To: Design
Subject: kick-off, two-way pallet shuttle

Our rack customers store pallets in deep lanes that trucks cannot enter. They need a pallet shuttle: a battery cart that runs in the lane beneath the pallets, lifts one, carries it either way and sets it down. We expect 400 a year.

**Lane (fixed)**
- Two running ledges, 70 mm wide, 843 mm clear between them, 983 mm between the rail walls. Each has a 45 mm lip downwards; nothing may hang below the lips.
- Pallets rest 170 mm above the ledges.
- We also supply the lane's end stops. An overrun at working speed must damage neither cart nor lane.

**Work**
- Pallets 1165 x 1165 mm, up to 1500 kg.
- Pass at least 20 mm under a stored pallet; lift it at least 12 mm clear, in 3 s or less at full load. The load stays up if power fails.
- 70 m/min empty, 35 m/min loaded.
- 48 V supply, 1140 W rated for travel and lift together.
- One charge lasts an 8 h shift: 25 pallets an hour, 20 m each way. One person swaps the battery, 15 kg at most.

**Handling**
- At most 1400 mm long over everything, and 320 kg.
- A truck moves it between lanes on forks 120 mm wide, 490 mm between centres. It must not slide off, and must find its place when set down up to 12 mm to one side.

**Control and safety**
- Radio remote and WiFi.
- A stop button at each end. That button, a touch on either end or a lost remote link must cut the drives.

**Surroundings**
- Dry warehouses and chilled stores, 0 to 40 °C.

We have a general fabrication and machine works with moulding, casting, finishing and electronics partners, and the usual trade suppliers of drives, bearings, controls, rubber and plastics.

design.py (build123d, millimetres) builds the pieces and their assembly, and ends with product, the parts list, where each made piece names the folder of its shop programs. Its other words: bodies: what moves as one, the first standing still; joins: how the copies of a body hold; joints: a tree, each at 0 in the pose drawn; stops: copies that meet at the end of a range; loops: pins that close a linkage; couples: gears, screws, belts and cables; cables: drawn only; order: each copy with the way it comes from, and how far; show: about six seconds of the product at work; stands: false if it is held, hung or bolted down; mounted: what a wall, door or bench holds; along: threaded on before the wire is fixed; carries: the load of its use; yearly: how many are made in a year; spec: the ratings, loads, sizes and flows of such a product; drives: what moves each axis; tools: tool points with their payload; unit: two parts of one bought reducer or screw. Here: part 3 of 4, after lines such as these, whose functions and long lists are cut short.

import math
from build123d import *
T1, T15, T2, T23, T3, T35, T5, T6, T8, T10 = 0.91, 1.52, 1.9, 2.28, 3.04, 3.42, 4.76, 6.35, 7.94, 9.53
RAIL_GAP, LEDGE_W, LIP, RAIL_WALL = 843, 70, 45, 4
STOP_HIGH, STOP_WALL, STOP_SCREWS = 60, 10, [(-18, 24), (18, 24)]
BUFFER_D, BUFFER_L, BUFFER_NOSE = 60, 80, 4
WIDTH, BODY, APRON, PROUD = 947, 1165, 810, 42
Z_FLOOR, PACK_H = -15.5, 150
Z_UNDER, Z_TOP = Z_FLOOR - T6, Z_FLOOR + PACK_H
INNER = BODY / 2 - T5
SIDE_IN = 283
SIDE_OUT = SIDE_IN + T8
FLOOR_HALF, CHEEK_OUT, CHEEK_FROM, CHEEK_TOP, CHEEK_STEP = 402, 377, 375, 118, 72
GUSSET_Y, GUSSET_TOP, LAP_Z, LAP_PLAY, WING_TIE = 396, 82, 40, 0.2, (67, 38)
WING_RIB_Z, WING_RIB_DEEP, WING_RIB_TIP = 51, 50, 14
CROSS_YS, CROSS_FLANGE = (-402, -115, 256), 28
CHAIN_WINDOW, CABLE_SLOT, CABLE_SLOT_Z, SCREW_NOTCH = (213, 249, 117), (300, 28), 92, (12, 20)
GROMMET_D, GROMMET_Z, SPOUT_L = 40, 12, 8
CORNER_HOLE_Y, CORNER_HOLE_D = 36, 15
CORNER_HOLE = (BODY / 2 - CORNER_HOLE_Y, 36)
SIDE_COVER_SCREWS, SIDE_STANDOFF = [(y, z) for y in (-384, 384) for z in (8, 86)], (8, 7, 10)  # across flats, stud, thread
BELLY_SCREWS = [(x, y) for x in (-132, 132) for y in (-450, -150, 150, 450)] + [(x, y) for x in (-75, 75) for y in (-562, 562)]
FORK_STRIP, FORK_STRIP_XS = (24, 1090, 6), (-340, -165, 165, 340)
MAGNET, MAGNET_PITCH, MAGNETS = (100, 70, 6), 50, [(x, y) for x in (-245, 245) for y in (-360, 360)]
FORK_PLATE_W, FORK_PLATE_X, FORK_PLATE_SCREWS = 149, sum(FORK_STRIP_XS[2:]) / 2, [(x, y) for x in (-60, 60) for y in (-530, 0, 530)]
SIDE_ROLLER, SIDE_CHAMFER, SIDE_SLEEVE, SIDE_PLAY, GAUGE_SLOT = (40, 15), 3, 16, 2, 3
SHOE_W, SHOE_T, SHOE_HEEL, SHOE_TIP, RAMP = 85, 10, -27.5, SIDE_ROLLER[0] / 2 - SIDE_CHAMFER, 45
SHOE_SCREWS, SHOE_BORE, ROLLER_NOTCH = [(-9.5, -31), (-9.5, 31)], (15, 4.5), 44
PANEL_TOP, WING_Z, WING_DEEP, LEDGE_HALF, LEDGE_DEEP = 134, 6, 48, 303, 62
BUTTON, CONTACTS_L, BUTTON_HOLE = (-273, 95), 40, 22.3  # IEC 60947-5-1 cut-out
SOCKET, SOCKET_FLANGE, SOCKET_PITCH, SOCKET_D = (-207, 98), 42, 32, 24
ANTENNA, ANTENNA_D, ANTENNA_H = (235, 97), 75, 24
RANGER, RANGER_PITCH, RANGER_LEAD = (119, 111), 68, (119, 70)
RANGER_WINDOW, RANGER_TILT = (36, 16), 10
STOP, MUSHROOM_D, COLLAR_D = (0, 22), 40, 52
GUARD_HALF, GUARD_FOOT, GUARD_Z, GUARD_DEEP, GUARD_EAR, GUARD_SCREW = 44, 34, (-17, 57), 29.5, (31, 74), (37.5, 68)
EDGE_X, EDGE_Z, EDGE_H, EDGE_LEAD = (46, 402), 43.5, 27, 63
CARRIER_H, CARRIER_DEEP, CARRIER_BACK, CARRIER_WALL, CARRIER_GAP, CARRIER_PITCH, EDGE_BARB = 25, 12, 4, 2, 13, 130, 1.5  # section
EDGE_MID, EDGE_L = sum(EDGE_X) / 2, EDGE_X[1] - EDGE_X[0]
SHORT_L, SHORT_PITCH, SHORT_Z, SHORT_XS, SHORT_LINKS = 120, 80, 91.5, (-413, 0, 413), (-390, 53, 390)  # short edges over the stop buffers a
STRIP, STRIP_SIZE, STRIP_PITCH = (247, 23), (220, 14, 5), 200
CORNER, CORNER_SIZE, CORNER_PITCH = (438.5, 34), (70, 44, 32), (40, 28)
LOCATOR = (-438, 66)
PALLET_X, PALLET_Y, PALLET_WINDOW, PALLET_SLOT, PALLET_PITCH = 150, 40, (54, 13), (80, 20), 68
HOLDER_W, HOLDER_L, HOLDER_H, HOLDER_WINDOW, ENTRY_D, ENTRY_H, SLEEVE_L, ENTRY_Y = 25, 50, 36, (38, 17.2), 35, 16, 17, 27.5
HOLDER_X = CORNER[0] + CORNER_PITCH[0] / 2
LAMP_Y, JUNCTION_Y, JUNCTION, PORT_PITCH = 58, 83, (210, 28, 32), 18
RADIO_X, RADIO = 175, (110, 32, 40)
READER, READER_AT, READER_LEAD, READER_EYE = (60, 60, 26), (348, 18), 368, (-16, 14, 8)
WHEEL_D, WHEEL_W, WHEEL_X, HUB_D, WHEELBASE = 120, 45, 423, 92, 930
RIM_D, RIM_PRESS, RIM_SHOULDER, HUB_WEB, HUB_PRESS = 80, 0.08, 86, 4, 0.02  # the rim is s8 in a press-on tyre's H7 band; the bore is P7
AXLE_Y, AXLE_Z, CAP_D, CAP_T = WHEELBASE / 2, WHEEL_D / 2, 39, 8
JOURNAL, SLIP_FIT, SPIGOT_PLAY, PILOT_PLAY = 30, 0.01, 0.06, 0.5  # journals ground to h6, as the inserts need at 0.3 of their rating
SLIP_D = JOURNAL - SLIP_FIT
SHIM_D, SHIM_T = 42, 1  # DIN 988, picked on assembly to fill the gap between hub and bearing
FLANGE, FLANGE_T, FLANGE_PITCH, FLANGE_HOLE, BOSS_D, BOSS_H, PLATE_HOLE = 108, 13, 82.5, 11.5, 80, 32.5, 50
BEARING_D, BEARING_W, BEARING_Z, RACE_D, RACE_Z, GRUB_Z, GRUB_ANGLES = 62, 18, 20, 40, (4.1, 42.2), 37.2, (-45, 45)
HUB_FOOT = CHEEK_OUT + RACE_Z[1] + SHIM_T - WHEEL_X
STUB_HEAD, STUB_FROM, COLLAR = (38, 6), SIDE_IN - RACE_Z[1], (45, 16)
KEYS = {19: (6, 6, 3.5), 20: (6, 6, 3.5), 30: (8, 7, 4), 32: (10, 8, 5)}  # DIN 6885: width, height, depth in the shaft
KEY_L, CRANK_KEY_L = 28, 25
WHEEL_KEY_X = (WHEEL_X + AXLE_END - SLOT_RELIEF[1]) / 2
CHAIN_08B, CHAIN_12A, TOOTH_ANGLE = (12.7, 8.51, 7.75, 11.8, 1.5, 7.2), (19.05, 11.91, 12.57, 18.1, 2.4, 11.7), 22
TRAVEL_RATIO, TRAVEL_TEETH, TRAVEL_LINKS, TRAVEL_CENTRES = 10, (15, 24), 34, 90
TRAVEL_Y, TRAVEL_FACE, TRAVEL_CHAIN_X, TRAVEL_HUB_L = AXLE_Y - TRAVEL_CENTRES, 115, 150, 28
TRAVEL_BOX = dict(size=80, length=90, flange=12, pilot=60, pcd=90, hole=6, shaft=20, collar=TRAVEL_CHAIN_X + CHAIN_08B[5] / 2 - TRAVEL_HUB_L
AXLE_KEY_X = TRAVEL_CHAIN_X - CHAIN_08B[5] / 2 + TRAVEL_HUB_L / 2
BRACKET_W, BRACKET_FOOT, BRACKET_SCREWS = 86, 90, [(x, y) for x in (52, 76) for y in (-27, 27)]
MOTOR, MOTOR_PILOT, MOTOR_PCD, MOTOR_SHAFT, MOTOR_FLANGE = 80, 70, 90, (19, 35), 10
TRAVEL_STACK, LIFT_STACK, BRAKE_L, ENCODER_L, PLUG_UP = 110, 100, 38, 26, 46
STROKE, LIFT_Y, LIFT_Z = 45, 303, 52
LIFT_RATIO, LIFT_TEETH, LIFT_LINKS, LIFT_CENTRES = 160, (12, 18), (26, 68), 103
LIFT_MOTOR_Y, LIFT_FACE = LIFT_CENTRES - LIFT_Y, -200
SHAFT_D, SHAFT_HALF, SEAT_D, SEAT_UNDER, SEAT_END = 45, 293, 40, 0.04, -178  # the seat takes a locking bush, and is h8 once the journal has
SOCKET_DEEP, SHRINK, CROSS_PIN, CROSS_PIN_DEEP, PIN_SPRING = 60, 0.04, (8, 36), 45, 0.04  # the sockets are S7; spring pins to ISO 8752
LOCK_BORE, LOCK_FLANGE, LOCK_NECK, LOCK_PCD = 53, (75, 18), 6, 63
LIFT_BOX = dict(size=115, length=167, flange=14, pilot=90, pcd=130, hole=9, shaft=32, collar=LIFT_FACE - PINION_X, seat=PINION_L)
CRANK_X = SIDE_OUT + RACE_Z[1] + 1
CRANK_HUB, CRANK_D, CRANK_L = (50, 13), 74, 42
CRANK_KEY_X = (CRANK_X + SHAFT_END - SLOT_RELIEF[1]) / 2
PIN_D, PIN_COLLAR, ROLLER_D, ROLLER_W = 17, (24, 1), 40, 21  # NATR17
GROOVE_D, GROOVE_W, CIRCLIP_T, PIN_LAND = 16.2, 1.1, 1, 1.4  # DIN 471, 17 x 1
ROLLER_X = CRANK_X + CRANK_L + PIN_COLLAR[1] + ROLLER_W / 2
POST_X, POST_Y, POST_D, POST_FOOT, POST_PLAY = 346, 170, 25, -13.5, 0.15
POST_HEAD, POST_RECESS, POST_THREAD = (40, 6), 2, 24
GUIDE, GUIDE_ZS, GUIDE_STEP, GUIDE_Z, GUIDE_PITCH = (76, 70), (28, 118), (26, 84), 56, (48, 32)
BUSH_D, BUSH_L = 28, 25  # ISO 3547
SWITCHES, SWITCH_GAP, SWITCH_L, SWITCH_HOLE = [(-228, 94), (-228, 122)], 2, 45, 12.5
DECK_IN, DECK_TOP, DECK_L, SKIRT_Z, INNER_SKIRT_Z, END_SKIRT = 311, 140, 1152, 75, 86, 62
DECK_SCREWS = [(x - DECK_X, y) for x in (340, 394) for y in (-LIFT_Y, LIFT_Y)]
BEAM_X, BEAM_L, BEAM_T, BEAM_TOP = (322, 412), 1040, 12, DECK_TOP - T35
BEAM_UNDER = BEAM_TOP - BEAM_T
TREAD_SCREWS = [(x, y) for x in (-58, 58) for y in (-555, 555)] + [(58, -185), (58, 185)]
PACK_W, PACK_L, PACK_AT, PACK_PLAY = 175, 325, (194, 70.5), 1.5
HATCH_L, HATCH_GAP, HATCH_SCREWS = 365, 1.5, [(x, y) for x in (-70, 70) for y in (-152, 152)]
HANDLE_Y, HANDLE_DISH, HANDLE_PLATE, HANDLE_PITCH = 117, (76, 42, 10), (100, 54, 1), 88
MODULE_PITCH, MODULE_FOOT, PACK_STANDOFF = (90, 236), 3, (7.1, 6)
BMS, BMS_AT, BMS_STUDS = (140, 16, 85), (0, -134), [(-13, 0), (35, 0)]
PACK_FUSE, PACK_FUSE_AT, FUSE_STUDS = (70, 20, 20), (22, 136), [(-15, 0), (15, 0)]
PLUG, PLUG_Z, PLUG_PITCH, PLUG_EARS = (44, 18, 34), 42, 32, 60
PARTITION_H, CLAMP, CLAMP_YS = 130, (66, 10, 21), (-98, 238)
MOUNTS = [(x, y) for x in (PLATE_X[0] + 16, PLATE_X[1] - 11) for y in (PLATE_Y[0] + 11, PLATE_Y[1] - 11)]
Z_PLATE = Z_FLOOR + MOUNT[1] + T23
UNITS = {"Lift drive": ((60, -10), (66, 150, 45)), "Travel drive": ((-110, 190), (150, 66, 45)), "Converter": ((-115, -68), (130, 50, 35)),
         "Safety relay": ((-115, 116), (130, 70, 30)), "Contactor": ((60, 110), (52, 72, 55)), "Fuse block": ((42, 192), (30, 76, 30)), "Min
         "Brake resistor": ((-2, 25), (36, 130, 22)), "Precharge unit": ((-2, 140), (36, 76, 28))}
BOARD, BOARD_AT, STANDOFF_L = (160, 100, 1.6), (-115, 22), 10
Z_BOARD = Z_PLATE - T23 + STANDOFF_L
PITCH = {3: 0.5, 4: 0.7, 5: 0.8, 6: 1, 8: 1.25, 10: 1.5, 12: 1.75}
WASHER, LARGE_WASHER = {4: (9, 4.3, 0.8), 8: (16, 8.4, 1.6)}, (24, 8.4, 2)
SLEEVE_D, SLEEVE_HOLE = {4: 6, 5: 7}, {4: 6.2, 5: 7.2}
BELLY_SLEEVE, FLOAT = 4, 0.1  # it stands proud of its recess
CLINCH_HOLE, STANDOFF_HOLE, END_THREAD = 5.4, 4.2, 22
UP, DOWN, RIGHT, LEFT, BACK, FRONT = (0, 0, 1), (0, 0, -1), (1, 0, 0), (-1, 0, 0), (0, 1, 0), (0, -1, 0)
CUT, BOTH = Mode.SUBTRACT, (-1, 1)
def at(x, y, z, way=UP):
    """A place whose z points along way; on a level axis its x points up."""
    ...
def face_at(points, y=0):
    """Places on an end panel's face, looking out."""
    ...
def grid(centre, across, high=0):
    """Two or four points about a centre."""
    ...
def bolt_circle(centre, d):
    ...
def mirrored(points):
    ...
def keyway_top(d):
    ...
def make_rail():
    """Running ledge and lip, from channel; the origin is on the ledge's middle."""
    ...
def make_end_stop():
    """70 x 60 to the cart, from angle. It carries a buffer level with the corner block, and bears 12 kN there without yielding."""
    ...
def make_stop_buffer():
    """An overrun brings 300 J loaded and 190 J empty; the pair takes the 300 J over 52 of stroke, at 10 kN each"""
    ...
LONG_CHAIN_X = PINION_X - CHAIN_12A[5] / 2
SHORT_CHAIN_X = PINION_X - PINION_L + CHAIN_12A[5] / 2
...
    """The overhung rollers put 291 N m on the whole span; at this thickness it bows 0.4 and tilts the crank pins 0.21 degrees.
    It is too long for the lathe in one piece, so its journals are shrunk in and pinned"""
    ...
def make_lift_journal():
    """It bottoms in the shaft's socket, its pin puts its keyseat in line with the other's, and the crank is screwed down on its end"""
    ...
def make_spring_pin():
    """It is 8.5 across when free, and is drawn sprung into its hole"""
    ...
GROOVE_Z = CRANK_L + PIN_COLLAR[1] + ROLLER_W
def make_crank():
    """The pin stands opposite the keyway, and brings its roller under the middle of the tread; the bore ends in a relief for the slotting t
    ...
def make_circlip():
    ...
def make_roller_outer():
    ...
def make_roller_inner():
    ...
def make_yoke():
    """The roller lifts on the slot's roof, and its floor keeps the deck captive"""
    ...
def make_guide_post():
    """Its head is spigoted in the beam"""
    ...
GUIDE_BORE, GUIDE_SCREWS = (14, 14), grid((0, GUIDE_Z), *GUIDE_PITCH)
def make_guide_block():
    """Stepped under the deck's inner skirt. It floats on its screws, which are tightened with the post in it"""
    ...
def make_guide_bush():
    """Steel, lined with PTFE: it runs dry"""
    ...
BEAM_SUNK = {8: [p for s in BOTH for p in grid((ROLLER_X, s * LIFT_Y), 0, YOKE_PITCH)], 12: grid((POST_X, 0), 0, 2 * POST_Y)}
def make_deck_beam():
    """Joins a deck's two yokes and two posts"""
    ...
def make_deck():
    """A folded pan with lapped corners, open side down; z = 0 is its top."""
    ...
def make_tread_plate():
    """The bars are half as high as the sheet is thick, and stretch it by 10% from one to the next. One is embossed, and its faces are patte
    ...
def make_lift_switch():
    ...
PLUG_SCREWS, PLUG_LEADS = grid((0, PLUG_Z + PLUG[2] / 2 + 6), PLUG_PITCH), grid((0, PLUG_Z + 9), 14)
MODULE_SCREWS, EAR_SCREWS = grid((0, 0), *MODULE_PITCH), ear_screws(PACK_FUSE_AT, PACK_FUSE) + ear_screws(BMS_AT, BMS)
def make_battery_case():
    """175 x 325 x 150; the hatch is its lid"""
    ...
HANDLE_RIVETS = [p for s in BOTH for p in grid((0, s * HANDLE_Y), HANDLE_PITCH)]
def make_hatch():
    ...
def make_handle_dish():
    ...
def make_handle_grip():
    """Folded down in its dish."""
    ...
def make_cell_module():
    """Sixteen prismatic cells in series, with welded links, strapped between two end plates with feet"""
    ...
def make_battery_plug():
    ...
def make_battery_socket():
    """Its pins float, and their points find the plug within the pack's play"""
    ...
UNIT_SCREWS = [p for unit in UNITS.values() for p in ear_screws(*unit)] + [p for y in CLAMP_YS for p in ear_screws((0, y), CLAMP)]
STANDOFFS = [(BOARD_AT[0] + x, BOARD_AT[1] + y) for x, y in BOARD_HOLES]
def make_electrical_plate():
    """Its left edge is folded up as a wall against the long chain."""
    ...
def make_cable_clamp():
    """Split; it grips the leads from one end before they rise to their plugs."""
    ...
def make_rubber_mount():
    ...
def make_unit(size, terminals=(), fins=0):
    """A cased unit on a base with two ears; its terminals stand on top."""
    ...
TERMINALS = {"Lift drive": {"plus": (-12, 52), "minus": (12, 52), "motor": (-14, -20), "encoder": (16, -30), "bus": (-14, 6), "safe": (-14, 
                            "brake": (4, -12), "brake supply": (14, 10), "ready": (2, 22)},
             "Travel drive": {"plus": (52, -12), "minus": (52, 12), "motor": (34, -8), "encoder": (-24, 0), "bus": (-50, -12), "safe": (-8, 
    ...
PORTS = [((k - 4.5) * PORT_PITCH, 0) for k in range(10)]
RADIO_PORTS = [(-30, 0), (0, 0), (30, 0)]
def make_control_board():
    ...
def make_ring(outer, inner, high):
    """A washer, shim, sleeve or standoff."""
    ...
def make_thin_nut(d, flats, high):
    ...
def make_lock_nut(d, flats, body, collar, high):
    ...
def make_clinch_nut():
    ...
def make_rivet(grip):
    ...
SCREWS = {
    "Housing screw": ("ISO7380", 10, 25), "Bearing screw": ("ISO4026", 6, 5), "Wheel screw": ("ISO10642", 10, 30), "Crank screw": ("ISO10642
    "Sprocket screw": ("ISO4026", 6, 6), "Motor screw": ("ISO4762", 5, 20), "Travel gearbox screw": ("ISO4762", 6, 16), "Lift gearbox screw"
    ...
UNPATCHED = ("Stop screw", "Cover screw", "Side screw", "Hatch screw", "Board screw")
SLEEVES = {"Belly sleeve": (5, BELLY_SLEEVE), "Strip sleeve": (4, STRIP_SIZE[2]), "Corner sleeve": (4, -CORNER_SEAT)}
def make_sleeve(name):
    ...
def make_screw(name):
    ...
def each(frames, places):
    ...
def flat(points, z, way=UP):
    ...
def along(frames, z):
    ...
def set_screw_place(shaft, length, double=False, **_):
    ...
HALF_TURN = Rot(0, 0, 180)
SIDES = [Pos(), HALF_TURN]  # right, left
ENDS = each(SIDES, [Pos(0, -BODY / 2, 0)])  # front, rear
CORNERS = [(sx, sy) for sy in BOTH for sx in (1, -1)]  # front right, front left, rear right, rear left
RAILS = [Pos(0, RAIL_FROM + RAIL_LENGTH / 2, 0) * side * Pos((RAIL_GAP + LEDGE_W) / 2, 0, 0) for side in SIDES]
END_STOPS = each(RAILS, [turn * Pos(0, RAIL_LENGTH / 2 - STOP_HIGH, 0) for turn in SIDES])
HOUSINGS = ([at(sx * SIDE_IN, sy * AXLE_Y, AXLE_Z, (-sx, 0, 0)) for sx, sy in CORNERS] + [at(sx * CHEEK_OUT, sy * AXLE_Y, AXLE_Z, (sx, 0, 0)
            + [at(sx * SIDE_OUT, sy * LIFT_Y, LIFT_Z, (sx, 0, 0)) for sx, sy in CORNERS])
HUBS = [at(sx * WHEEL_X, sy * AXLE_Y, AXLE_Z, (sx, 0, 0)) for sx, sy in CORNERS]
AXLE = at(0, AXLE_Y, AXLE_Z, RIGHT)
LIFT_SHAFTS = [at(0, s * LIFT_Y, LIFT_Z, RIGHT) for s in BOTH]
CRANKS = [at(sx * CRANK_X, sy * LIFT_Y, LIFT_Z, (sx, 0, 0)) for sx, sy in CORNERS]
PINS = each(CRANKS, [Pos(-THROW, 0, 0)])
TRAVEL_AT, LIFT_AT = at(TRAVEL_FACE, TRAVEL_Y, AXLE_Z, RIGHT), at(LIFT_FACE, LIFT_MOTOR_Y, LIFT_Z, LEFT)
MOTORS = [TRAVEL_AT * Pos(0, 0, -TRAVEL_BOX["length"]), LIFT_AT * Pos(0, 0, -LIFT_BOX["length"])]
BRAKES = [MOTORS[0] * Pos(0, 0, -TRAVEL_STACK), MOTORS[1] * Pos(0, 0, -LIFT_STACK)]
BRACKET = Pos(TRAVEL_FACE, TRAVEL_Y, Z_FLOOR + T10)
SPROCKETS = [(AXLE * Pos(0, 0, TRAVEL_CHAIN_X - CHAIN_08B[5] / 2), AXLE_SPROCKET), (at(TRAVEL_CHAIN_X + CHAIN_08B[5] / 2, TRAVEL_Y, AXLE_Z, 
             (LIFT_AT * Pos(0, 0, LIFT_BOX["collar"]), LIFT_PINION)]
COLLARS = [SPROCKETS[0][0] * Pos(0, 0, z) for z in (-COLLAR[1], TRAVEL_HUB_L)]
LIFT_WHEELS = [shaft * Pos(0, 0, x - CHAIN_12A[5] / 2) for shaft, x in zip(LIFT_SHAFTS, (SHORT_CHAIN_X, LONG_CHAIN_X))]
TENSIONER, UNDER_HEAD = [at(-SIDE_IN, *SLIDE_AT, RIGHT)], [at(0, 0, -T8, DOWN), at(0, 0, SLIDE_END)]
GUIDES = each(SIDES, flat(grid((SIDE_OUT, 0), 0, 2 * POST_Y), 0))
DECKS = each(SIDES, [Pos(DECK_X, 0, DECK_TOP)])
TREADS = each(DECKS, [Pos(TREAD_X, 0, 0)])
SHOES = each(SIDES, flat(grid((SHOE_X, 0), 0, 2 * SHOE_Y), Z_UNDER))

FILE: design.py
RANGERS, READERS = each(ENDS, [Pos(RANGER[0], 0, RANGER[1])]), [Pos(FLOOR_HALF + T3, *READER_AT)]
CARRIERS = each(ENDS, [Pos(EDGE_MID, 0, EDGE_Z), Pos(-EDGE_MID, 0, EDGE_Z) * Rot(0, 180, 0)])
SHORT_EDGES = each(ENDS, [Pos(x, 0, SHORT_Z) for x in SHORT_XS])
CORNER_BLOCKS = each(ENDS, [Pos(x, 0, z) for x, z in mirrored([CORNER])])
HOLDERS = each(ENDS, [Pos(s * HOLDER_X, T5, CORNER[1]) for s in BOTH])
ENTRY_ROLLERS = each(HOLDERS, [Pos(0, ENTRY_Y, (SLEEVE_L - HOLDER_WINDOW[1]) / 2)])
POWER_BUTTON = [ENDS[0] * place for place in face_at([BUTTON], -T1)]
CROSS_MEMBERS = [Pos(0, CROSS_YS[0], 0), Pos(0, CROSS_YS[1], 0) * HALF_TURN, Pos(0, CROSS_YS[2], 0)]
PACK = [Pos(*PACK_AT, Z_FLOOR)]
HANDLES = each(PACK, [turn * Pos(0, HANDLE_Y, PACK_H + T2) for turn in SIDES])

PLACES = {
    "Rail": RAILS, "End stop": END_STOPS, "Stop buffer": each(END_STOPS, face_at([(0, CORNER[1])])), "Stop screw": each(END_STOPS, flat(STOP_SCREWS, STOP_WALL)), "Stop nut": each(END_STOPS, flat(STOP_SCREWS, -RAIL_WALL, DOWN)),
    "Floor": [Pos(0, 0, Z_UNDER)], "Right side plate": [Pos(SIDE_IN, 0, 0)], "Left side plate": [HALF_TURN * Pos(SIDE_IN, 0, 0)],
    "Cheek": [(HALF_TURN if sy < 0 else Pos()) * Pos(sx * sy * (CHEEK_OUT - T8 / 2), 0, 0) for sx, sy in CORNERS],
    "Gusset": [Pos(0, sy * (GUSSET_Y + T8 / 2), 0) * (HALF_TURN if sx < 0 else Pos()) for sx, sy in CORNERS],
    "Wing tie": [Pos(sx * (CHEEK_OUT + WING_TIE[0] / 2), sy * (BODY / 2 - WING_DEEP + WING_TIE[1] / 2), WING_Z + T5) for sx, sy in CORNERS],
    "Wing rib": [Pos(0, sy * INNER, WING_RIB_Z + T5 / 2) * Rot(90 + 90 * sy, 90 - 90 * sx, 0) for sx, sy in CORNERS],
    "Cross member": CROSS_MEMBERS, "End panel": ENDS, "Lift rib": [Pos(LIFT_FACE, 0, 0)], "Motor pad": [Pos(TRAVEL_FACE, TRAVEL_Y, Z_FLOOR)],
    "Battery well": each(PACK, [Pos(-PACK_W / 2 - PACK_PLAY, 0, 0)]),
    "Cover": [Pos(0, 0, Z_TOP)], "Cover screw": flat(COVER_SCREWS, Z_TOP + T2),
    "Side standoff": each(SIDES, [at(CHEEK_OUT, y, z, RIGHT) for y, z in SIDE_COVER_SCREWS]),
    "Reader side cover": [Pos(FLOOR_HALF, 0, 0)], "Side cover": [HALF_TURN * Pos(FLOOR_HALF, 0, 0)], "Side screw": each(SIDES, [at(FLOOR_HALF + T3, y, z, RIGHT) for y, z in SIDE_COVER_SCREWS]),
    "Rail reader": READERS, "Reader lens": each(READERS, [READER_LOOK]), "Reader screw": [at(FLOOR_HALF + T3 + READER_GRIP, y, z, RIGHT) for y, z in READER_SCREWS],
    "Belly plate": [Pos(0, 0, Z_UNDER)], "Belly screw": flat(BELLY_SCREWS, Z_UNDER - BELLY_SLEEVE, DOWN), "Lamp": flat(LAMPS, Z_UNDER, DOWN),
    "Fork strip": [Pos(x, 0, Z_UNDER) for x in FORK_STRIP_XS], "Fork magnet": flat(MAGNETS, Z_UNDER), "Magnet screw": flat(MAGNET_SCREWS, Z_UNDER - MAGNET[2], DOWN),
    "Fork plate": each(SIDES, [Pos(FORK_PLATE_X, 0, Z_UNDER)]), "Fork screw": flat(FORK_SCREWS, Z_UNDER - T1, DOWN),
    "Guide shoe": SHOES, "Shoe screw": each(SHOES, flat(SHOE_SCREWS, SHOE_BORE[1] - SHOE_T, DOWN)),
    "Guide roller": SHOES, "Guide sleeve": SHOES, "Guide pin": along(SHOES, SIDE_SLEEVE), "Belly sleeve": flat(BELLY_SCREWS, Z_UNDER, DOWN),
    "Strip sleeve": each(ENDS, face_at(STRIP_SCREWS)), "Corner sleeve": each(ENDS, face_at(CORNER_SCREWS + HOLDER_SCREWS)),
    "Front fascia": ENDS[:1], "Rear fascia": ENDS[1:], "Stop guard": ENDS, "Guard screw": each(ENDS, face_at(mirrored([GUARD_SCREW]), -T1 - T23)),
    "Bumper carrier": CARRIERS, "Safety edge": CARRIERS, "Short carrier": SHORT_EDGES, "Short edge": SHORT_EDGES, "Carrier screw": each(ENDS, face_at(CARRIER_SCREWS, -CARRIER_BACK)),
    "Buffer strip": each(ENDS, [Pos(x, 0, z) for x, z in mirrored([STRIP])]), "Strip screw": each(ENDS, face_at(STRIP_SCREWS, -STRIP_SIZE[2])),
    "Corner block": CORNER_BLOCKS, "Corner sensor": each(ENDS, [Pos(s * CORNER[0], 0, CORNER[1]) * Rot(0, 90 - 90 * s, 0) for s in BOTH]),
    "Corner washer": each(ENDS, face_at(CORNER_SCREWS + HOLDER_SCREWS, CORNER_SEAT)),
    "Corner screw": each(ENDS, face_at(CORNER_SCREWS, CORNER_SEAT - WASHER[4][2])), "Holder screw": each(ENDS, face_at(HOLDER_SCREWS, CORNER_SEAT - WASHER[4][2])),
    "Roller holder": HOLDERS, "Entry roller": ENTRY_ROLLERS, "Entry sleeve": ENTRY_ROLLERS, "Entry pin": each(HOLDERS, [Pos(0, ENTRY_Y, HOLDER_H / 2)]),
    "Stop button": each(ENDS, face_at([STOP])), "Stop collar": each(ENDS, face_at([STOP])), "Power button": POWER_BUTTON, "Button bezel": POWER_BUTTON,
    "Stop contacts": each(ENDS, [at(STOP[0], T5, STOP[1], BACK)]), "Power contacts": [ENDS[0] * at(BUTTON[0], T5, BUTTON[1], BACK)],
    "Ethernet socket": each(ENDS[:1], face_at([SOCKET], -T1)), "Socket screw": each(ENDS[:1], face_at(SOCKET_SCREWS, -T1 - 3)),
    "Antenna": each(ENDS, face_at([ANTENNA], -T1)), "Antenna nut": each(ENDS, [at(ANTENNA[0], T5, ANTENNA[1], BACK)]),
    "Distance sensor": RANGERS, "Distance lens": each(RANGERS, [RANGER_EYE]), "Distance screw": each(ENDS, face_at(grid(RANGER, RANGER_PITCH), -RANGER_EAR)),
    "Lead bush": each(ENDS, [at(s * EDGE_LEAD, T5, EDGE_Z, BACK) for s in BOTH]) + [at(SIDE_IN, READER_LEAD, READER_AT[1], LEFT)] + each(ENDS, face_at([RANGER_LEAD], -T1)),
    "Position sensor": each(ENDS, face_at([LOCATOR])), "Position lens": each(ENDS, face_at([LOCATOR])),
    "Pallet sensor": each(ENDS, flat(mirrored([(PALLET_X, PALLET_Y)]), Z_TOP - T5)), "Pallet screw": each(ENDS, flat(PALLET_SCREWS, Z_TOP)),
    "Junction box": each(ENDS, [Pos(0, JUNCTION_Y, Z_FLOOR)]), "WiFi client": [ENDS[0] * Pos(RADIO_X, JUNCTION_Y, Z_FLOOR)], "Radio receiver": [ENDS[1] * Pos(RADIO_X, JUNCTION_Y, Z_FLOOR)],
    "Box screw": flat(BOX_SCREWS, Z_FLOOR + 4), "Battery socket": [Pos(PACK_AT[0], PLUG_Y, Z_FLOOR)],
    "Cross grommet": each(CROSS_MEMBERS, [at(0, T5 / 2, GROMMET_Z, BACK)]), "Edge trim": each(CROSS_MEMBERS[1:], [Pos(0, T5 / 2, CABLE_SLOT_Z)]),
    "Corner grommet": [at(sx * (x - T8 / 2), sy * CORNER_HOLE[0], CORNER_HOLE[1], (sx, 0, 0)) for x in (SIDE_OUT, CHEEK_OUT) for sx, sy in CORNERS],
    "Bearing housing": HOUSINGS, "Bearing outer ring": HOUSINGS, "Bearing inner ring": HOUSINGS, "Bearing screw": each(HOUSINGS, GRUBS),
    "Housing screw": each(HOUSINGS, flat(grid((0, 0), FLANGE_PITCH, FLANGE_PITCH), FLANGE_T)),
    "Drive axle": [AXLE], "Idler stub": along(HUBS[:2], -WHEEL_X), "Wheel shim": along(HUBS, HUB_FOOT - SHIM_T), "Wheel hub": HUBS, "Tyre band": HUBS, "Tyre": HUBS,
    "Wheel key": along(HUBS, WHEEL_KEY_X - WHEEL_X), "Wheel cap": along(HUBS, WHEEL_W - CAP_T), "Wheel screw": along(HUBS, WHEEL_W), "Axle key": along([AXLE], AXLE_KEY_X),
    "Axle collar": COLLARS, "Collar screw": each(COLLARS, [at(SLIP_D / 2 + SCREWS["Collar screw"][2], 0, COLLAR[1] / 2, RIGHT)]),
    "Axle sprocket": [SPROCKETS[0][0]], "Travel pinion": [SPROCKETS[1][0]], "Lift pinion": [SPROCKETS[2][0]], "Lift sprocket": LIFT_WHEELS, "Locking bush": LIFT_WHEELS,
    "Sprocket screw": [place * set_screw_place(**sizes) for place, sizes in SPROCKETS],
    "Travel chain": [at(TRAVEL_CHAIN_X, TRAVEL_Y, AXLE_Z, LEFT)], "Short lift chain": [at(SHORT_CHAIN_X, LIFT_MOTOR_Y, LIFT_Z, RIGHT)], "Long lift chain": [at(LONG_CHAIN_X, LIFT_MOTOR_Y, LIFT_Z, LEFT)],
    "Slide post": TENSIONER, "Chain slide": along(TENSIONER, SLIDE_SHOULDER), "Slide washer": each(TENSIONER, UNDER_HEAD),
    "Tensioner screw": along(each(TENSIONER, UNDER_HEAD[:1]), LARGE_WASHER[2]), "Slide screw": along(each(TENSIONER, UNDER_HEAD[1:]), LARGE_WASHER[2]),
    "Motor bracket": [BRACKET], "Bracket washer": each([BRACKET], flat(BRACKET_SCREWS, T6)), "Bracket screw": each([BRACKET], flat(BRACKET_SCREWS, T6 + WASHER[8][2])),
    "Travel gearbox": [TRAVEL_AT], "Travel carrier": [TRAVEL_AT], "Travel sun": [TRAVEL_AT], "Travel gearbox screw": each([TRAVEL_AT], flat(bolt_circle((0, 0), TRAVEL_BOX["pcd"]), T6)),
    "Lift gearbox": [LIFT_AT], "Lift carrier": [LIFT_AT], "Lift sun": [LIFT_AT], "Lift gearbox screw": each([LIFT_AT], flat(GEARBOX_SCREWS, -LIFT_BOX["flange"], DOWN)), "Nut plate": along([LIFT_AT], T8),
    "Travel motor": MOTORS[:1], "Travel stator": MOTORS[:1], "Travel rotor": MOTORS[:1], "Travel brake": BRAKES[:1], "Travel encoder": along(BRAKES[:1], -BRAKE_L),
    "Lift motor": MOTORS[1:], "Lift stator": MOTORS[1:], "Lift rotor": MOTORS[1:], "Lift brake": BRAKES[1:], "Lift encoder": along(BRAKES[1:], -BRAKE_L),
    "Motor screw": each(MOTORS, flat(bolt_circle((0, 0), MOTOR_PCD), -MOTOR_FLANGE, DOWN)),
    "Lift shaft": LIFT_SHAFTS, "Lift journal": along(CRANKS, JOURNAL_X - CRANK_X), "Journal pin": each(CRANKS, [at(-CROSS_PIN[1] / 2, 0, CROSS_PIN_X - CRANK_X, RIGHT)]),
    "Crank": CRANKS, "Crank key": along(CRANKS, CRANK_KEY_X - CRANK_X),
    "Crank screw": along(CRANKS, CRANK_L), "Crank roller": along(PINS, ROLLER_X - CRANK_X), "Roller race": along(PINS, ROLLER_X - CRANK_X), "Circlip": along(PINS, GROOVE_Z + GROOVE_W - CIRCLIP_T),
    "Guide block": GUIDES, "Guide bush": each(GUIDES, [Pos(POST_X - SIDE_OUT, 0, z) for z in (GUIDE_ZS[0], GUIDE_ZS[1] - BUSH_L)]),
    "Guide screw": each(GUIDES, [at(GUIDE[0] - GUIDE_BORE[1], y, z, RIGHT) for y, z in GUIDE_SCREWS]),

    "Yoke": each(SIDES, flat(grid((ROLLER_X, 0), 0, 2 * LIFT_Y), 0)), "Guide post": each(SIDES, flat(BEAM_SUNK[12], BEAM_UNDER + POST_RECESS)), "Deck beam": along(SIDES, BEAM_TOP),
    "Yoke screw": each(SIDES, flat(BEAM_SUNK[8], BEAM_TOP)), "Post screw": each(SIDES, flat(BEAM_SUNK[12], BEAM_TOP)),
    "Deck": DECKS, "Deck screw": each(DECKS, flat(DECK_SCREWS, 0)), "Tread plate": TREADS, "Tread screw": each(TREADS, flat(TREAD_SCREWS, T23)),
    "Lift switch": [at(DECK_IN - SWITCH_GAP, y, z, RIGHT) for y, z in SWITCHES], "Switch nut": [at(x, y, z, way) for x, way in ((SIDE_OUT, RIGHT), (SIDE_IN, LEFT)) for y, z in SWITCHES],
    "Battery case": PACK, "Cell module": along(PACK, T15), "Battery board": each(PACK, flat([BMS_AT], PACK_STANDOFF[1])), "Pack fuse": each(PACK, flat([PACK_FUSE_AT], PACK_STANDOFF[1])),
    "Pack standoff": each(PACK, flat(MODULE_SCREWS + EAR_SCREWS, 0)), "Module screw": each(PACK, flat(MODULE_SCREWS, PACK_STANDOFF[1] + MODULE_FOOT) + flat(EAR_SCREWS, PACK_STANDOFF[1] + 4)),
    "Clinch nut": each(PACK, flat(HATCH_SCREWS, PACK_H - T15, DOWN) + face_at(PLUG_SCREWS, PACK_L / 2 - T15)),
    "Battery plug": each(PACK, [Pos(0, PACK_L / 2, 0)]), "Plug screw": each(PACK, [at(x, PACK_L / 2 + PLUG[1], z, BACK) for x, z in PLUG_SCREWS]),
    "Hatch": along(PACK, PACK_H), "Hatch screw": each(PACK, flat(HATCH_SCREWS, PACK_H + T2)), "Handle dish": HANDLES, "Handle grip": HANDLES,
    "Handle rivet": each(PACK, flat(HANDLE_RIVETS, PACK_H + T2 + HANDLE_PLATE[2])),
    "Electrical plate": [Pos(0, 0, Z_PLATE)], "Rubber mount": flat(MOUNTS, Z_FLOOR), "Mount screw": flat(MOUNTS, Z_PLATE),
    "Cable clamp": [Pos(0, y, Z_PLATE) * turn for y, turn in zip(CLAMP_YS, SIDES)],
    **{name: flat([centre], Z_PLATE) for name, (centre, _) in UNITS.items()}, "Unit screw": flat(UNIT_SCREWS, Z_PLATE + 4), "Plate nut": flat(UNIT_SCREWS, Z_PLATE - T23, DOWN),
    "Standoff": flat(STANDOFFS, Z_PLATE - T23), "Control board": flat([BOARD_AT], Z_BOARD), "Board screw": flat(STANDOFFS, Z_BOARD + BOARD[2])}


def placed(name, piece=None):
    """The copies of a piece, raised onto the ledge; a screw is made from its name."""
    piece = piece or make_screw(name)
    return [Pos(0, 0, LIP) * place * piece for place in PLACES[name]]


def make_plate_unit(name, fins=0):
    return make_unit(UNITS[name][1], TERMINALS[name].values(), fins)


if __name__ == "__main__":
    assembly = Compound(children=[
        *placed("Rail", make_rail()),  # Rail
        *placed("End stop", make_end_stop()),  # End stop
        *placed("Stop buffer", make_stop_buffer()),  # Stop buffer
        *placed("Stop screw"),  # Stop screw
        *placed("Stop nut", make_lock_nut(10, 16, 8.4, 15, 11.4)),  # Stop nut
        *placed("Floor", make_floor()),  # Floor
        *placed("Right side plate", make_right_side_plate()),  # Right side plate
        *placed("Left side plate", make_left_side_plate()),  # Left side plate
        *placed("Cheek", make_cheek()),  # Cheek
        *placed("Gusset", make_gusset()),  # Gusset
        *placed("Wing tie", make_wing_tie()),  # Wing tie
        *placed("Wing rib", make_wing_rib()),  # Wing rib
        *placed("Cross member", make_cross_member()),  # Cross member
        *placed("End panel", make_end_panel()),  # End panel
        *placed("Lift rib", make_lift_rib()),  # Lift rib
        *placed("Motor pad", make_motor_pad()),  # Motor pad
        *placed("Battery well", make_battery_well()),  # Battery well
        *placed("Cover", make_cover()),  # Cover
        *placed("Cover screw"),  # Cover screw
        *placed("Side standoff", make_side_standoff()),  # Side standoff
        *placed("Reader side cover", make_reader_side_cover()),  # Reader side cover
        *placed("Side cover", make_side_cover()),  # Side cover
        *placed("Side screw"),  # Side screw
        *placed("Rail reader", make_rail_reader()),  # Rail reader
        *placed("Reader lens", make_lens(READER_EYE[2] * math.sqrt(2), READER_EYE[1], 2)),  # Reader lens
        *placed("Reader screw"),  # Reader screw
        *placed("Belly plate", make_belly_plate()),  # Belly plate
        *placed("Belly sleeve", make_sleeve("Belly sleeve")),  # Belly sleeve
        *placed("Belly screw"),  # Belly screw
        *placed("Lamp", make_lamp()),  # Lamp
        *placed("Fork strip", make_fork_strip()),  # Fork strip
        *placed("Fork magnet", make_fork_magnet()),  # Fork magnet
        *placed("Magnet screw"),  # Magnet screw
        *placed("Fork plate", make_fork_plate()),  # Fork plate
        *placed("Fork screw"),  # Fork screw
        *placed("Guide shoe", make_guide_shoe()),  # Guide shoe
        *placed("Guide roller", make_guide_roller()),  # Guide roller
        *placed("Guide sleeve", make_ring(14, 8.1, SIDE_SLEEVE)),  # Guide sleeve
        *placed("Guide pin"),  # Guide pin
        *placed("Shoe screw"),  # Shoe screw
        *placed("Front fascia", make_fascia()),  # Front fascia
        *placed("Rear fascia", make_rear_fascia()),  # Rear fascia
        *placed("Stop guard", make_stop_guard()),  # Stop guard
        *placed("Guard screw"),  # Guard screw
        *placed("Bumper carrier", make_bumper_carrier()),  # Bumper carrier
        *placed("Short carrier", make_short_carrier()),  # Short carrier
        *placed("Safety edge", make_safety_edge()),  # Safety edge
        *placed("Short edge", make_safety_edge(SHORT_L)),  # Short edge
        *placed("Carrier screw"),  # Carrier screw
        *placed("Buffer strip", make_buffer_strip()),  # Buffer strip
        *placed("Strip sleeve", make_sleeve("Strip sleeve")),  # Strip sleeve
        *placed("Strip screw"),  # Strip screw
        *placed("Corner block", make_corner_block()),  # Corner block
        *placed("Corner sensor", make_corner_sensor()),  # Corner sensor
        *placed("Corner sleeve", make_sleeve("Corner sleeve")),  # Corner sleeve
        *placed("Corner washer", make_ring(*WASHER[4])),  # Corner washer
        *placed("Corner screw"),  # Corner screw
        *placed("Holder screw"),  # Holder screw
        *placed("Roller holder", make_roller_holder()),  # Roller holder
        *placed("Entry roller", make_entry_roller()),  # Entry roller
        *placed("Entry sleeve", make_entry_sleeve()),  # Entry sleeve
        *placed("Entry pin"),  # Entry pin
        *placed("Stop button", make_stop_button()),  # Stop button
        *placed("Stop collar", make_stop_collar()),  # Stop collar
        *placed("Power button", make_power_button()),  # Power button
        *placed("Button bezel", make_button_bezel()),  # Button bezel
        *placed("Stop contacts", make_contact_block()),  # Stop contacts
        *placed("Power contacts", make_contact_block()),  # Power contacts
        *placed("Ethernet socket", make_ethernet_socket()),  # Ethernet socket
        *placed("Socket screw"),  # Socket screw
        *placed("Antenna", make_antenna()),  # Antenna
        *placed("Antenna nut", make_thin_nut(16, 24, 8)),  # Antenna nut
        *placed("Distance sensor", make_distance_sensor()),  # Distance sensor
        *placed("Distance lens", make_lens(*RANGER_WINDOW, 3.5)),  # Distance lens
        *placed("Distance screw"),  # Distance screw
        *placed("Lead bush", make_lead_bush()),  # Lead bush
        *placed("Position sensor", make_position_sensor()),  # Position sensor
        *placed("Position lens", make_position_lens()),  # Position lens
        *placed("Pallet sensor", make_pallet_sensor()),  # Pallet sensor
        *placed("Pallet screw"),  # Pallet screw
        *placed("Junction box", make_unit(JUNCTION, PORTS)),  # Junction box
        *placed("WiFi client", make_unit(RADIO, RADIO_PORTS)),  # WiFi client
        *placed("Radio receiver", make_unit(RADIO, RADIO_PORTS)),  # Radio receiver
        *placed("Box screw"),  # Box screw
        *placed("Battery socket", make_battery_socket()),  # Battery socket
        *placed("Cross grommet", make_grommet()),  # Cross grommet
        *placed("Edge trim", make_edge_trim()),  # Edge trim
        *placed("Corner grommet", make_grommet(CORNER_HOLE_D, T8, 1.8)),  # Corner grommet
        *placed("Bearing housing", make_bearing_housing()),  # Bearing housing
        *placed("Bearing outer ring", make_bearing_outer()),  # Bearing outer ring
        *placed("Bearing inner ring", make_bearing_inner()),  # Bearing inner ring
        *placed("Bearing screw"),  # Bearing screw
        *placed("Housing screw"),  # Housing screw
        *placed("Drive axle", make_drive_axle()),  # Drive axle
        *placed("Idler stub", make_idler_stub()),  # Idler stub
        *placed("Wheel shim", make_ring(SHIM_D, JOURNAL + 0.1, SHIM_T)),  # Wheel shim
        *placed("Wheel hub", make_wheel_hub()),  # Wheel hub
        *placed("Tyre band", make_tyre_band()),  # Tyre band
        *placed("Tyre", make_tyre()),  # Tyre
        *placed("Wheel key", make_key()),  # Wheel key
        *placed("Wheel cap", make_wheel_cap()),  # Wheel cap
        *placed("Wheel screw"),  # Wheel screw
        *placed("Axle key", make_key()),  # Axle key
        *placed("Axle collar", make_axle_collar()),  # Axle collar
        *placed("Collar screw"),  # Collar screw
        *placed("Axle sprocket", make_sprocket(**AXLE_SPROCKET)),  # Axle sprocket
        *placed("Travel pinion", make_sprocket(**TRAVEL_PINION)),  # Travel pinion
        *placed("Lift sprocket", make_lift_sprocket()),  # Lift sprocket
        *placed("Locking bush", make_locking_bush()),  # Locking bush
        *placed("Lift pinion", make_sprocket(**LIFT_PINION)),  # Lift pinion
        *placed("Sprocket screw"),  # Sprocket screw
        *placed("Travel chain", make_chain(CHAIN_08B, TRAVEL_TEETH, TRAVEL_CENTRES, TRAVEL_LINKS)),  # Travel chain
        *placed("Short lift chain", make_chain(CHAIN_12A, LIFT_TEETH, LIFT_CENTRES, LIFT_LINKS[0])),  # Short lift chain
        *placed("Long lift chain", make_chain(CHAIN_12A, LIFT_TEETH, LIFT_Y - LIFT_MOTOR_Y, LIFT_LINKS[1], ON_SLIDE)),  # Long lift chain
        *placed("Chain slide", make_chain_slide()),  # Chain slide
        *placed("Slide post", make_slide_post()),  # Slide post
        *placed("Slide washer", make_ring(*LARGE_WASHER)),  # Slide washer
        *placed("Tensioner screw"),  # Tensioner screw
        *placed("Slide screw"),  # Slide screw
        *placed("Motor bracket", make_motor_bracket()),  # Motor bracket
        *placed("Bracket washer", make_ring(*WASHER[8])),  # Bracket washer
        *placed("Bracket screw"),  # Bracket screw
        *placed("Travel gearbox", make_gearbox(**TRAVEL_BOX)),  # Travel gearbox
        *placed("Travel carrier", make_planet_carrier(**TRAVEL_BOX)),  # Travel carrier
        *placed("Travel sun", make_sun_gear(**TRAVEL_BOX)),  # Travel sun
        *placed("Travel gearbox screw"),  # Travel gearbox screw
        *placed("Lift gearbox", make_gearbox(**LIFT_BOX)),  # Lift gearbox
        *placed("Lift carrier", make_planet_carrier(**LIFT_BOX)),  # Lift carrier
        *placed("Lift sun", make_sun_gear(**LIFT_BOX)),  # Lift sun
        *placed("Lift gearbox screw"),  # Lift gearbox screw
        *placed("Nut plate", make_nut_plate()),  # Nut plate
        *placed("Travel motor", make_motor_case(TRAVEL_STACK)),  # Travel motor
        *placed("Travel stator", make_stator(TRAVEL_STACK)),  # Travel stator
        *placed("Travel rotor", make_rotor(TRAVEL_STACK)),  # Travel rotor
        *placed("Travel brake", make_brake()),  # Travel brake
        *placed("Travel encoder", make_encoder()),  # Travel encoder
        *placed("Lift motor", make_motor_case(LIFT_STACK)),  # Lift motor
        *placed("Lift stator", make_stator(LIFT_STACK)),  # Lift stator
        *placed("Lift rotor", make_rotor(LIFT_STACK)),  # Lift rotor
        *placed("Lift brake", make_brake()),  # Lift brake
        *placed("Lift encoder", make_encoder()),  # Lift encoder
        *placed("Motor screw"),  # Motor screw
        *placed("Lift shaft", make_lift_shaft()),  # Lift shaft
        *placed("Lift journal", make_lift_journal()),  # Lift journal
        *placed("Journal pin", make_spring_pin()),  # Journal pin
        *placed("Crank", make_crank()),  # Crank
        *placed("Crank key", make_key(CRANK_KEY_L)),  # Crank key
        *placed("Crank screw"),  # Crank screw
        *placed("Crank roller", make_roller_outer()),  # Crank roller
        *placed("Roller race", make_roller_inner()),  # Roller race
        *placed("Circlip", make_circlip()),  # Circlip
        *placed("Guide block", make_guide_block()),  # Guide block
        *placed("Guide bush", make_guide_bush()),  # Guide bush
        *placed("Guide screw"),  # Guide screw
        *placed("Yoke", make_yoke()),  # Yoke
        *placed("Guide post", make_guide_post()),  # Guide post
        *placed("Deck beam", make_deck_beam()),  # Deck beam
        *placed("Yoke screw"),  # Yoke screw
        *placed("Post screw"),  # Post screw
        *placed("Deck", make_deck()),  # Deck
        *placed("Deck screw"),  # Deck screw
        *placed("Tread plate", make_tread_plate()),  # Tread plate
        *placed("Tread screw"),  # Tread screw
        *placed("Lift switch", make_lift_switch()),  # Lift switch
        *placed("Switch nut", make_thin_nut(12, 18, 6)),  # Switch nut
        *placed("Battery case", make_battery_case()),  # Battery case
        *placed("Cell module", make_cell_module()),  # Cell module
        *placed("Pack fuse", make_unit(PACK_FUSE, FUSE_STUDS)),  # Pack fuse
        *placed("Pack standoff", make_ring(PACK_STANDOFF[0], 4, PACK_STANDOFF[1])),  # Pack standoff
        *placed("Module screw"),  # Module screw
        *placed("Battery board", make_unit(BMS, BMS_STUDS)),  # Battery board
        *placed("Clinch nut", make_clinch_nut()),  # Clinch nut
        *placed("Battery plug", make_battery_plug()),  # Battery plug
        *placed("Plug screw"),  # Plug screw
        *placed("Hatch", make_hatch()),  # Hatch
        *placed("Hatch screw"),  # Hatch screw
        *placed("Handle dish", make_handle_dish()),  # Handle dish
        *placed("Handle grip", make_handle_grip()),  # Handle grip
        *placed("Handle rivet", make_rivet(T2 + HANDLE_PLATE[2])),  # Handle rivet
        *placed("Electrical plate", make_electrical_plate()),  # Electrical plate
        *placed("Rubber mount", make_rubber_mount()),  # Rubber mount
        *placed("Mount screw"),  # Mount screw
        *placed("Lift drive", make_plate_unit("Lift drive", fins=11)),  # Lift drive
        *placed("Travel drive", make_plate_unit("Travel drive", fins=11)),  # Travel drive
        *placed("Converter", make_plate_unit("Converter")),  # Converter
        *placed("Safety relay", make_plate_unit("Safety relay")),  # Safety relay
        *placed("Contactor", make_plate_unit("Contactor")),  # Contactor
        *placed("Fuse block", make_plate_unit("Fuse block")),  # Fuse block
        *placed("Minus block", make_plate_unit("Minus block")),  # Minus block
        *placed("Brake resistor", make_plate_unit("Brake resistor", fins=9)),  # Brake resistor
        *placed("Precharge unit", make_plate_unit("Precharge unit")),  # Precharge unit
        *placed("Cable clamp", make_cable_clamp()),  # Cable clamp
        *placed("Unit screw"),  # Unit screw
        *placed("Plate nut", make_clinch_nut()),  # Plate nut
        *placed("Standoff", make_ring(STANDOFF_HOLE, 3, STANDOFF_L)),  # Standoff
        *placed("Control board", make_control_board()),  # Control board
        *placed("Board screw"),  # Board screw
    ])


# ---- The product

def copies(*names, only=None):
    """Copy names of these pieces: all of them, or those with the numbers in only."""
    return [f"{name}-{k}" for name in names for k in only or range(1, len(PLACES[name]) + 1)]


def share(part, parts, *names):
    """The copies that fall to one of several like assemblies."""
    return [c for name in names for n in [len(PLACES[name]) // parts] for c in copies(name)[part * n:(part + 1) * n]]


def world(point):
    return [round(v, 3) for v in Vector(point) + Vector(0, 0, LIP)]


def put(items, way=UP, travel=250):
    return {"put": items, "from": list(way), "travel": travel}


def put_by(items, *moves):
    return {"put": items, "path": [list(move) for move in moves]}


def way_of(copy, local=UP):
    name, _, number = copy.rpartition("-")
    place = PLACES[name][int(number) - 1]
    return tuple(round(v, 4) + 0.0 for v in (place * Pos(*local)).position - place.position)


def fit(items, travel=45, local=UP):
    """Steps that bring each copy in along one of its own axes."""
    return [put([c for c in items if way_of(c, local) == way], way, travel) for way in dict.fromkeys(way_of(c, local) for c in items)]


def fit_each(*names, travel=45, local=UP):
    return [step for name in names for step in fit(copies(name), travel, local)]


def reach_in(items, travel):
    """Steps that lower each copy into the open frame, and then bring it in along its axis."""
    return [put_by(step["put"], scaled(step["from"], travel), (0, 0, 200)) for step in fit(items)]


def group(name, *steps):
    return {"group": name, "steps": list(steps)}


def scaled(way, length):
    return [v * length for v in way]


def made(material, finish, **more):
    return {"material": material, "finish": finish, **more}


def bought(what, finish, material, grams=None, threads=None):
    return {"bought": what, "finish": finish, "material": material, **({"grams": grams} if grams else {}), **({"threads": threads} if threads else {})}


def thread(d, start, end, male=False, pitch=None):
    return {"male": male, "d": d, "pitch": pitch or PITCH[d], "from": list(start), "to": list(end)}


def sprocket(name, shaft, hub, length, count, double=False, **_):
    z = length / 2 + 3 * (not double)
    return bought(f"{name} Z{count}, bore {shaft} with keyway", "blackened steel", "steel C45", threads=[thread(6, (hub / 2, 0, z), (keyway_top(shaft), 0, z))])


def gearmotor(axis, watts, ratio, torques, box, case_grams, stator_grams):
    motor = f"brushless servo motor 48 V {watts} W 3000 rpm (5000 at most), 80 mm frame, with 24 V spring brake 6 N m and incremental encoder"
    gears = f"planetary gearbox {ratio}:1, {box['size']} mm frame, sealed, {torques[0]} N m rated, {torques[1]} peak"
    threads = [thread(5, (x, y, -box["length"]), (x, y, 14 - box["length"])) for x, y in bolt_circle((0, 0), MOTOR_PCD)]
    threads += [thread(box["hole"], (x, y, 0), (x, y, -box["flange"])) for x, y in bolt_circle((0, 0), box["pcd"]) if box["hole"] in PITCH]
    return {f"{axis} motor": bought(motor, "black paint", ALLOY, 620), f"{axis} stator": bought(motor, "copper", "copper", stator_grams), f"{axis} rotor": bought(motor, "steel", C45, 1050),
            f"{axis} brake": bought(motor, "dark grey paint", STEEL, 900), f"{axis} encoder": bought(motor, "black plastic", "PA6-GF30", 90),
            f"{axis} gearbox": bought(gears, "steel", C45, case_grams, threads), f"{axis} carrier": bought(gears, "steel", C45), f"{axis} sun": bought(gears, "steel", C45)}


STEEL, SHEET, C45, CRMO, ALLOY, ACETAL, NYLON = "mild steel S235", "steel DC01", "steel C45", "alloy steel 42CrMo4", "aluminium 6061-T6", "acetal (POM)", "PA6-GF30"
S355 = "structural steel S355"
TURQUOISE, GREY, ORANGE = "#7ed3d0 paint", "#dcdfda paint", "#e0501e paint"
SIDE_PLATES = ["Right side plate", "Left side plate"]
ON_FLOOR = [*SIDE_PLATES, "Cheek", "Gusset", "Cross member", "End panel", "Lift rib", "Motor pad", "Battery well"]
FRAME = ["Floor", *ON_FLOOR, "Wing tie", "Wing rib"]
MADE = {
    "Rail": made(STEEL, "zinc steel"), "End stop": made(S355, ORANGE), **{name: made(STEEL, TURQUOISE) for name in FRAME},
    "Cover": made(SHEET, GREY), "Hatch": made(SHEET, GREY), "Side cover": made(STEEL, TURQUOISE), "Reader side cover": made(STEEL, TURQUOISE), "Stop guard": made(STEEL, TURQUOISE),
    "Front fascia": made("aluminium 5052-H32", "#c8cccd paint"), "Rear fascia": made("aluminium 5052-H32", "#c8cccd paint"),
    "Belly plate": made("HDPE", "#d5d8d6 plastic"), "Fork strip": made("rubber NBR", "black rubber"), "Fork plate": made("aluminium 5052-H32", GREY), "Guide shoe": made(C45, "zinc steel"),
    "Bumper carrier": made("aluminium 6063-T6", "aluminium"), "Short carrier": made("aluminium 6063-T6", "aluminium"), "Buffer strip": made(ACETAL, "black plastic"), "Corner block": made(ACETAL, "black plastic"), "Roller holder": made(ALLOY, "black paint"),
    "Drive axle": made(C45, "steel"), "Idler stub": made(C45, "steel"), "Nut plate": made(S355, "zinc steel"), "Slide post": made(C45, "zinc steel"),
    "Wheel hub": made(C45, "zinc steel"), "Wheel cap": made(C45, "zinc steel"),
    "Motor bracket": made(STEEL, "zinc steel"), "Chain slide": made(ACETAL, "white plastic"), "Lift shaft": made(CRMO, "steel"), "Lift journal": made(CRMO, "steel"), "Crank": made(CRMO, "blackened steel"),
    "Yoke": made("wear steel 450 HB", "blackened steel"), "Guide post": made(CRMO, "steel"), "Guide block": made(ALLOY, "aluminium"),
    "Deck beam": made(S355, "zinc steel"), "Deck": made(S355, GREY), "Tread plate": made("aluminium 5052-H32", "aluminium"),
    "Battery case": made(SHEET, GREY), "Electrical plate": made("galvanised steel DX51D", "zinc steel"), "Control board": made("FR4", "green plastic")}
BEARING, TRACK_ROLLER = "self-aligning flange bearing unit FY 30 TF, bore 30, with grub screws", "needle track roller bearing NATR17-PP, 17 x 40 x 21"
ENTRY_ROLLER, GUIDE_ROLLER = (f"polyurethane guide roller {d} x {high} on a ball bearing" for d, high in ((ENTRY_D, ENTRY_H), SIDE_ROLLER))
TYRE = f"press-on tyre {WHEEL_D} x {WHEEL_W} with an {RIM_D} H7 bore, cast polyurethane 95 Shore A bonded to a steel band, 600 kg at 4 km/h"
RANGE_SENSOR, MARK_SENSOR = "laser distance sensor 24 V, 4 m", "photoelectric sensor 24 V, background suppression, angled, M8 plug"
SERVO_DRIVE = "servo drive 48 V, 20 A rated, 50 A peak, CAN, with 24 V logic supply, STO and safe direction inputs, holding brake output 24 V 1 A with its own supply terminal, ready contact and brake chopper"
STOP_SWITCH, POWER_SWITCH, LOCATOR_SENSOR = "emergency stop button 22 mm, latching, 2 NC contacts 24 V 3 A", "lit latching push button switch 22 mm, 60 V 6 A, 48 V lamp", "photoelectric sensor M18, 24 V"
BUTTON_STEM, BUTTON_NUT = [thread(22, (0, 0, 0), (0, 0, -22), True, 1.5)], [thread(22, (0, 0, 0), (0, 0, 20), pitch=1.5)]
BOUGHT = {
    **{name: {"bought": f"{standard} M{d}x{length}" + " with locking patch" * (name not in UNPATCHED), "finish": "zinc steel"} for name, (standard, d, length) in SCREWS.items()},
    "Bracket washer": {"bought": "ISO7089 M8"}, "Antenna nut": {"bought": "ISO4035 M16x1.5"}, "Switch nut": {"bought": "ISO4035 M12x1"}, "Clinch nut": {"bought": "CLINCH M4"},
    "Corner washer": {"bought": "ISO7089 M4"}, "Stop nut": {"bought": "ISO7040 M10"}, "Plate nut": {"bought": "CLINCH M4"},
    **{name: bought(f"steel spacer sleeve {d + 0.3} x {SLEEVE_D[d]} x {length}", "zinc steel", STEEL) for name, (d, length) in SLEEVES.items()},
    "Wheel shim": bought(f"shim ring DIN 988, {JOURNAL} x {SHIM_D} x {SHIM_T}", "steel", C45),
    "Standoff": {"bought": f"STANDOFF M3x{STANDOFF_L}"}, "Pack standoff": {"bought": f"STANDOFF M4x{PACK_STANDOFF[1]}"},
    "Handle rivet": {"bought": f"RIVET 3x{T2 + HANDLE_PLATE[2]:g}"}, "Slide washer": bought("large washer ISO 7093, 8.4 x 24 x 2", "zinc steel", STEEL),
    **{name: bought(f"parallel key DIN 6885 A {KEYS[JOURNAL][0]} x {KEYS[JOURNAL][1]} x {length}", "steel", C45) for name, length in (("Wheel key", KEY_L), ("Axle key", KEY_L), ("Crank key", CRANK_KEY_L))},
    "Side standoff": bought(f"hexagon spacer M5 x {FLOOR_HALF - CHEEK_OUT}, stud and nut", "zinc steel", STEEL,
                            threads=[thread(5, (0, 0, 0), (0, 0, -SIDE_STANDOFF[1]), True), thread(5, (0, 0, FLOOR_HALF - CHEEK_OUT), (0, 0, FLOOR_HALF - CHEEK_OUT - SIDE_STANDOFF[2]))]),
    "Bearing housing": bought(BEARING, "#3c5a78 paint", "cast iron", 790), "Bearing outer ring": bought(BEARING, "steel", "bearing steel 100Cr6", 160),
    "Bearing inner ring": bought(BEARING, "steel", "bearing steel 100Cr6", 150, [thread(6, grub.position, (grub * Pos(0, 0, (JOURNAL - RACE_D) / 2)).position) for grub in GRUBS]),
    "Axle collar": bought(f"shaft collar DIN 705 A, {JOURNAL} x {COLLAR[0]} x {COLLAR[1]}", "zinc steel", C45, threads=[thread(8, (COLLAR[0] / 2, 0, COLLAR[1] / 2), (JOURNAL / 2, 0, COLLAR[1] / 2))]),
    "Circlip": {**bought(f"external circlip DIN 471, {PIN_D} x {CIRCLIP_T}", "blackened steel", "spring steel"), "flexible": True},
    "Guide bush": bought(f"wrapped PTFE-lined plain bush ISO 3547, {POST_D} x {BUSH_D} x {BUSH_L}", "bronze", "phosphor bronze"),
    "Crank roller": bought(TRACK_ROLLER, "steel", "bearing steel 100Cr6", 100), "Roller race": bought(TRACK_ROLLER, "steel", "bearing steel 100Cr6", 40),
    "Tyre": bought(TYRE, "#f0541c plastic", "TPU"), "Tyre band": bought(TYRE, "zinc steel", S355),
    "Entry roller": bought(ENTRY_ROLLER, "#e0301e plastic", "TPU", 24), "Entry sleeve": bought(ENTRY_ROLLER, "steel", C45, 10),
    "Guide roller": bought(GUIDE_ROLLER, "black plastic", "TPU", 32), "Guide sleeve": bought(GUIDE_ROLLER, "steel", C45, 10),
    "Axle sprocket": sprocket("sprocket 08B-1", **AXLE_SPROCKET), "Travel pinion": sprocket("sprocket 08B-1", **TRAVEL_PINION),
    "Lift sprocket": bought(f"sprocket 12A-1 Z{LIFT_TEETH[1]}, bore {LOCK_BORE} H8", "blackened steel", C45), "Lift pinion": sprocket("double sprocket for two chains 12A-1", **LIFT_PINION),
    "Journal pin": bought(f"slotted spring pin {CROSS_PIN[0]} x {CROSS_PIN[1]}, ISO 8752", "blackened steel", "spring steel"),
    "Locking bush": bought(f"keyless clamping bush {SEAT_D} x {LOCK_BORE}, self-centring, 880 N m", "steel", C45),
    "Travel chain": bought(f"roller chain 08B-1, {TRAVEL_LINKS} links", "steel", C45), "Short lift chain": bought(f"roller chain 12A-1, {LIFT_LINKS[0]} links", "steel", C45),
    "Long lift chain": bought(f"roller chain 12A-1, {LIFT_LINKS[1]} links", "steel", C45),
    **gearmotor("Travel", 600, TRAVEL_RATIO, (38, 61), TRAVEL_BOX, 1800, 1350), **gearmotor("Lift", 540, LIFT_RATIO, (260, 416), LIFT_BOX, 5400, 1150),
    "Stop buffer": bought(f"cellular polyurethane buffer {BUFFER_D} x {BUFFER_L} on a steel base with M10 stud, 200 J", "black rubber", "foam", 190, [thread(10, (0, 0, 0), (0, 0, -STOP_WALL), True)]),
    "Fork magnet": bought("potted holding magnet 100 x 70 x 6", "dark grey paint", STEEL, 290), "Safety edge": bought(f"safety edge switch strip 27 x 30 x {EDGE_L} with clip foot, wired for series connection, 24 V", "#3a3d42 rubber", "rubber EPDM", 190),
    "Short edge": bought(f"safety edge switch strip 27 x 30 x {SHORT_L} with clip foot, wired for series connection, with 8k2 end plug, 24 V", "#3a3d42 rubber", "rubber EPDM", 64),
    "Stop button": bought(STOP_SWITCH, "#e8281e plastic", "PC", 35, BUTTON_STEM), "Stop collar": bought("yellow shroud 52 for a 22 mm panel hole", "#e6c01e plastic", "PC"),
    "Stop contacts": bought(STOP_SWITCH, "black plastic", NYLON, 35, BUTTON_NUT),
    "Power button": bought(POWER_SWITCH, "#30e090 plastic", "PC", 18, BUTTON_STEM), "Button bezel": bought("bezel 31 for a 22 mm panel hole", "#1e8c64 plastic", "PC"),
    "Power contacts": bought(POWER_SWITCH, "black plastic", NYLON, 35, BUTTON_NUT),
    "Ethernet socket": bought("RJ45 bulkhead socket IP67 with cap", "zinc", "zinc", 90),
    "Antenna": bought("dual-band puck antenna 433 MHz and 2.4 GHz, M16 stud", "#26282b plastic", "ASA", 120, [thread(16, (0, 0, 0), (0, 0, -18), True, 1.5)]),
    "Distance sensor": bought(RANGE_SENSOR, "#26282b plastic", NYLON, 70), "Distance lens": bought(RANGE_SENSOR, "#1c1012 plastic", "acrylic"),
    "Corner sensor": bought("photoelectric sensor 24 V, miniature, M8 plug", "#401010 plastic", "PC", 25),
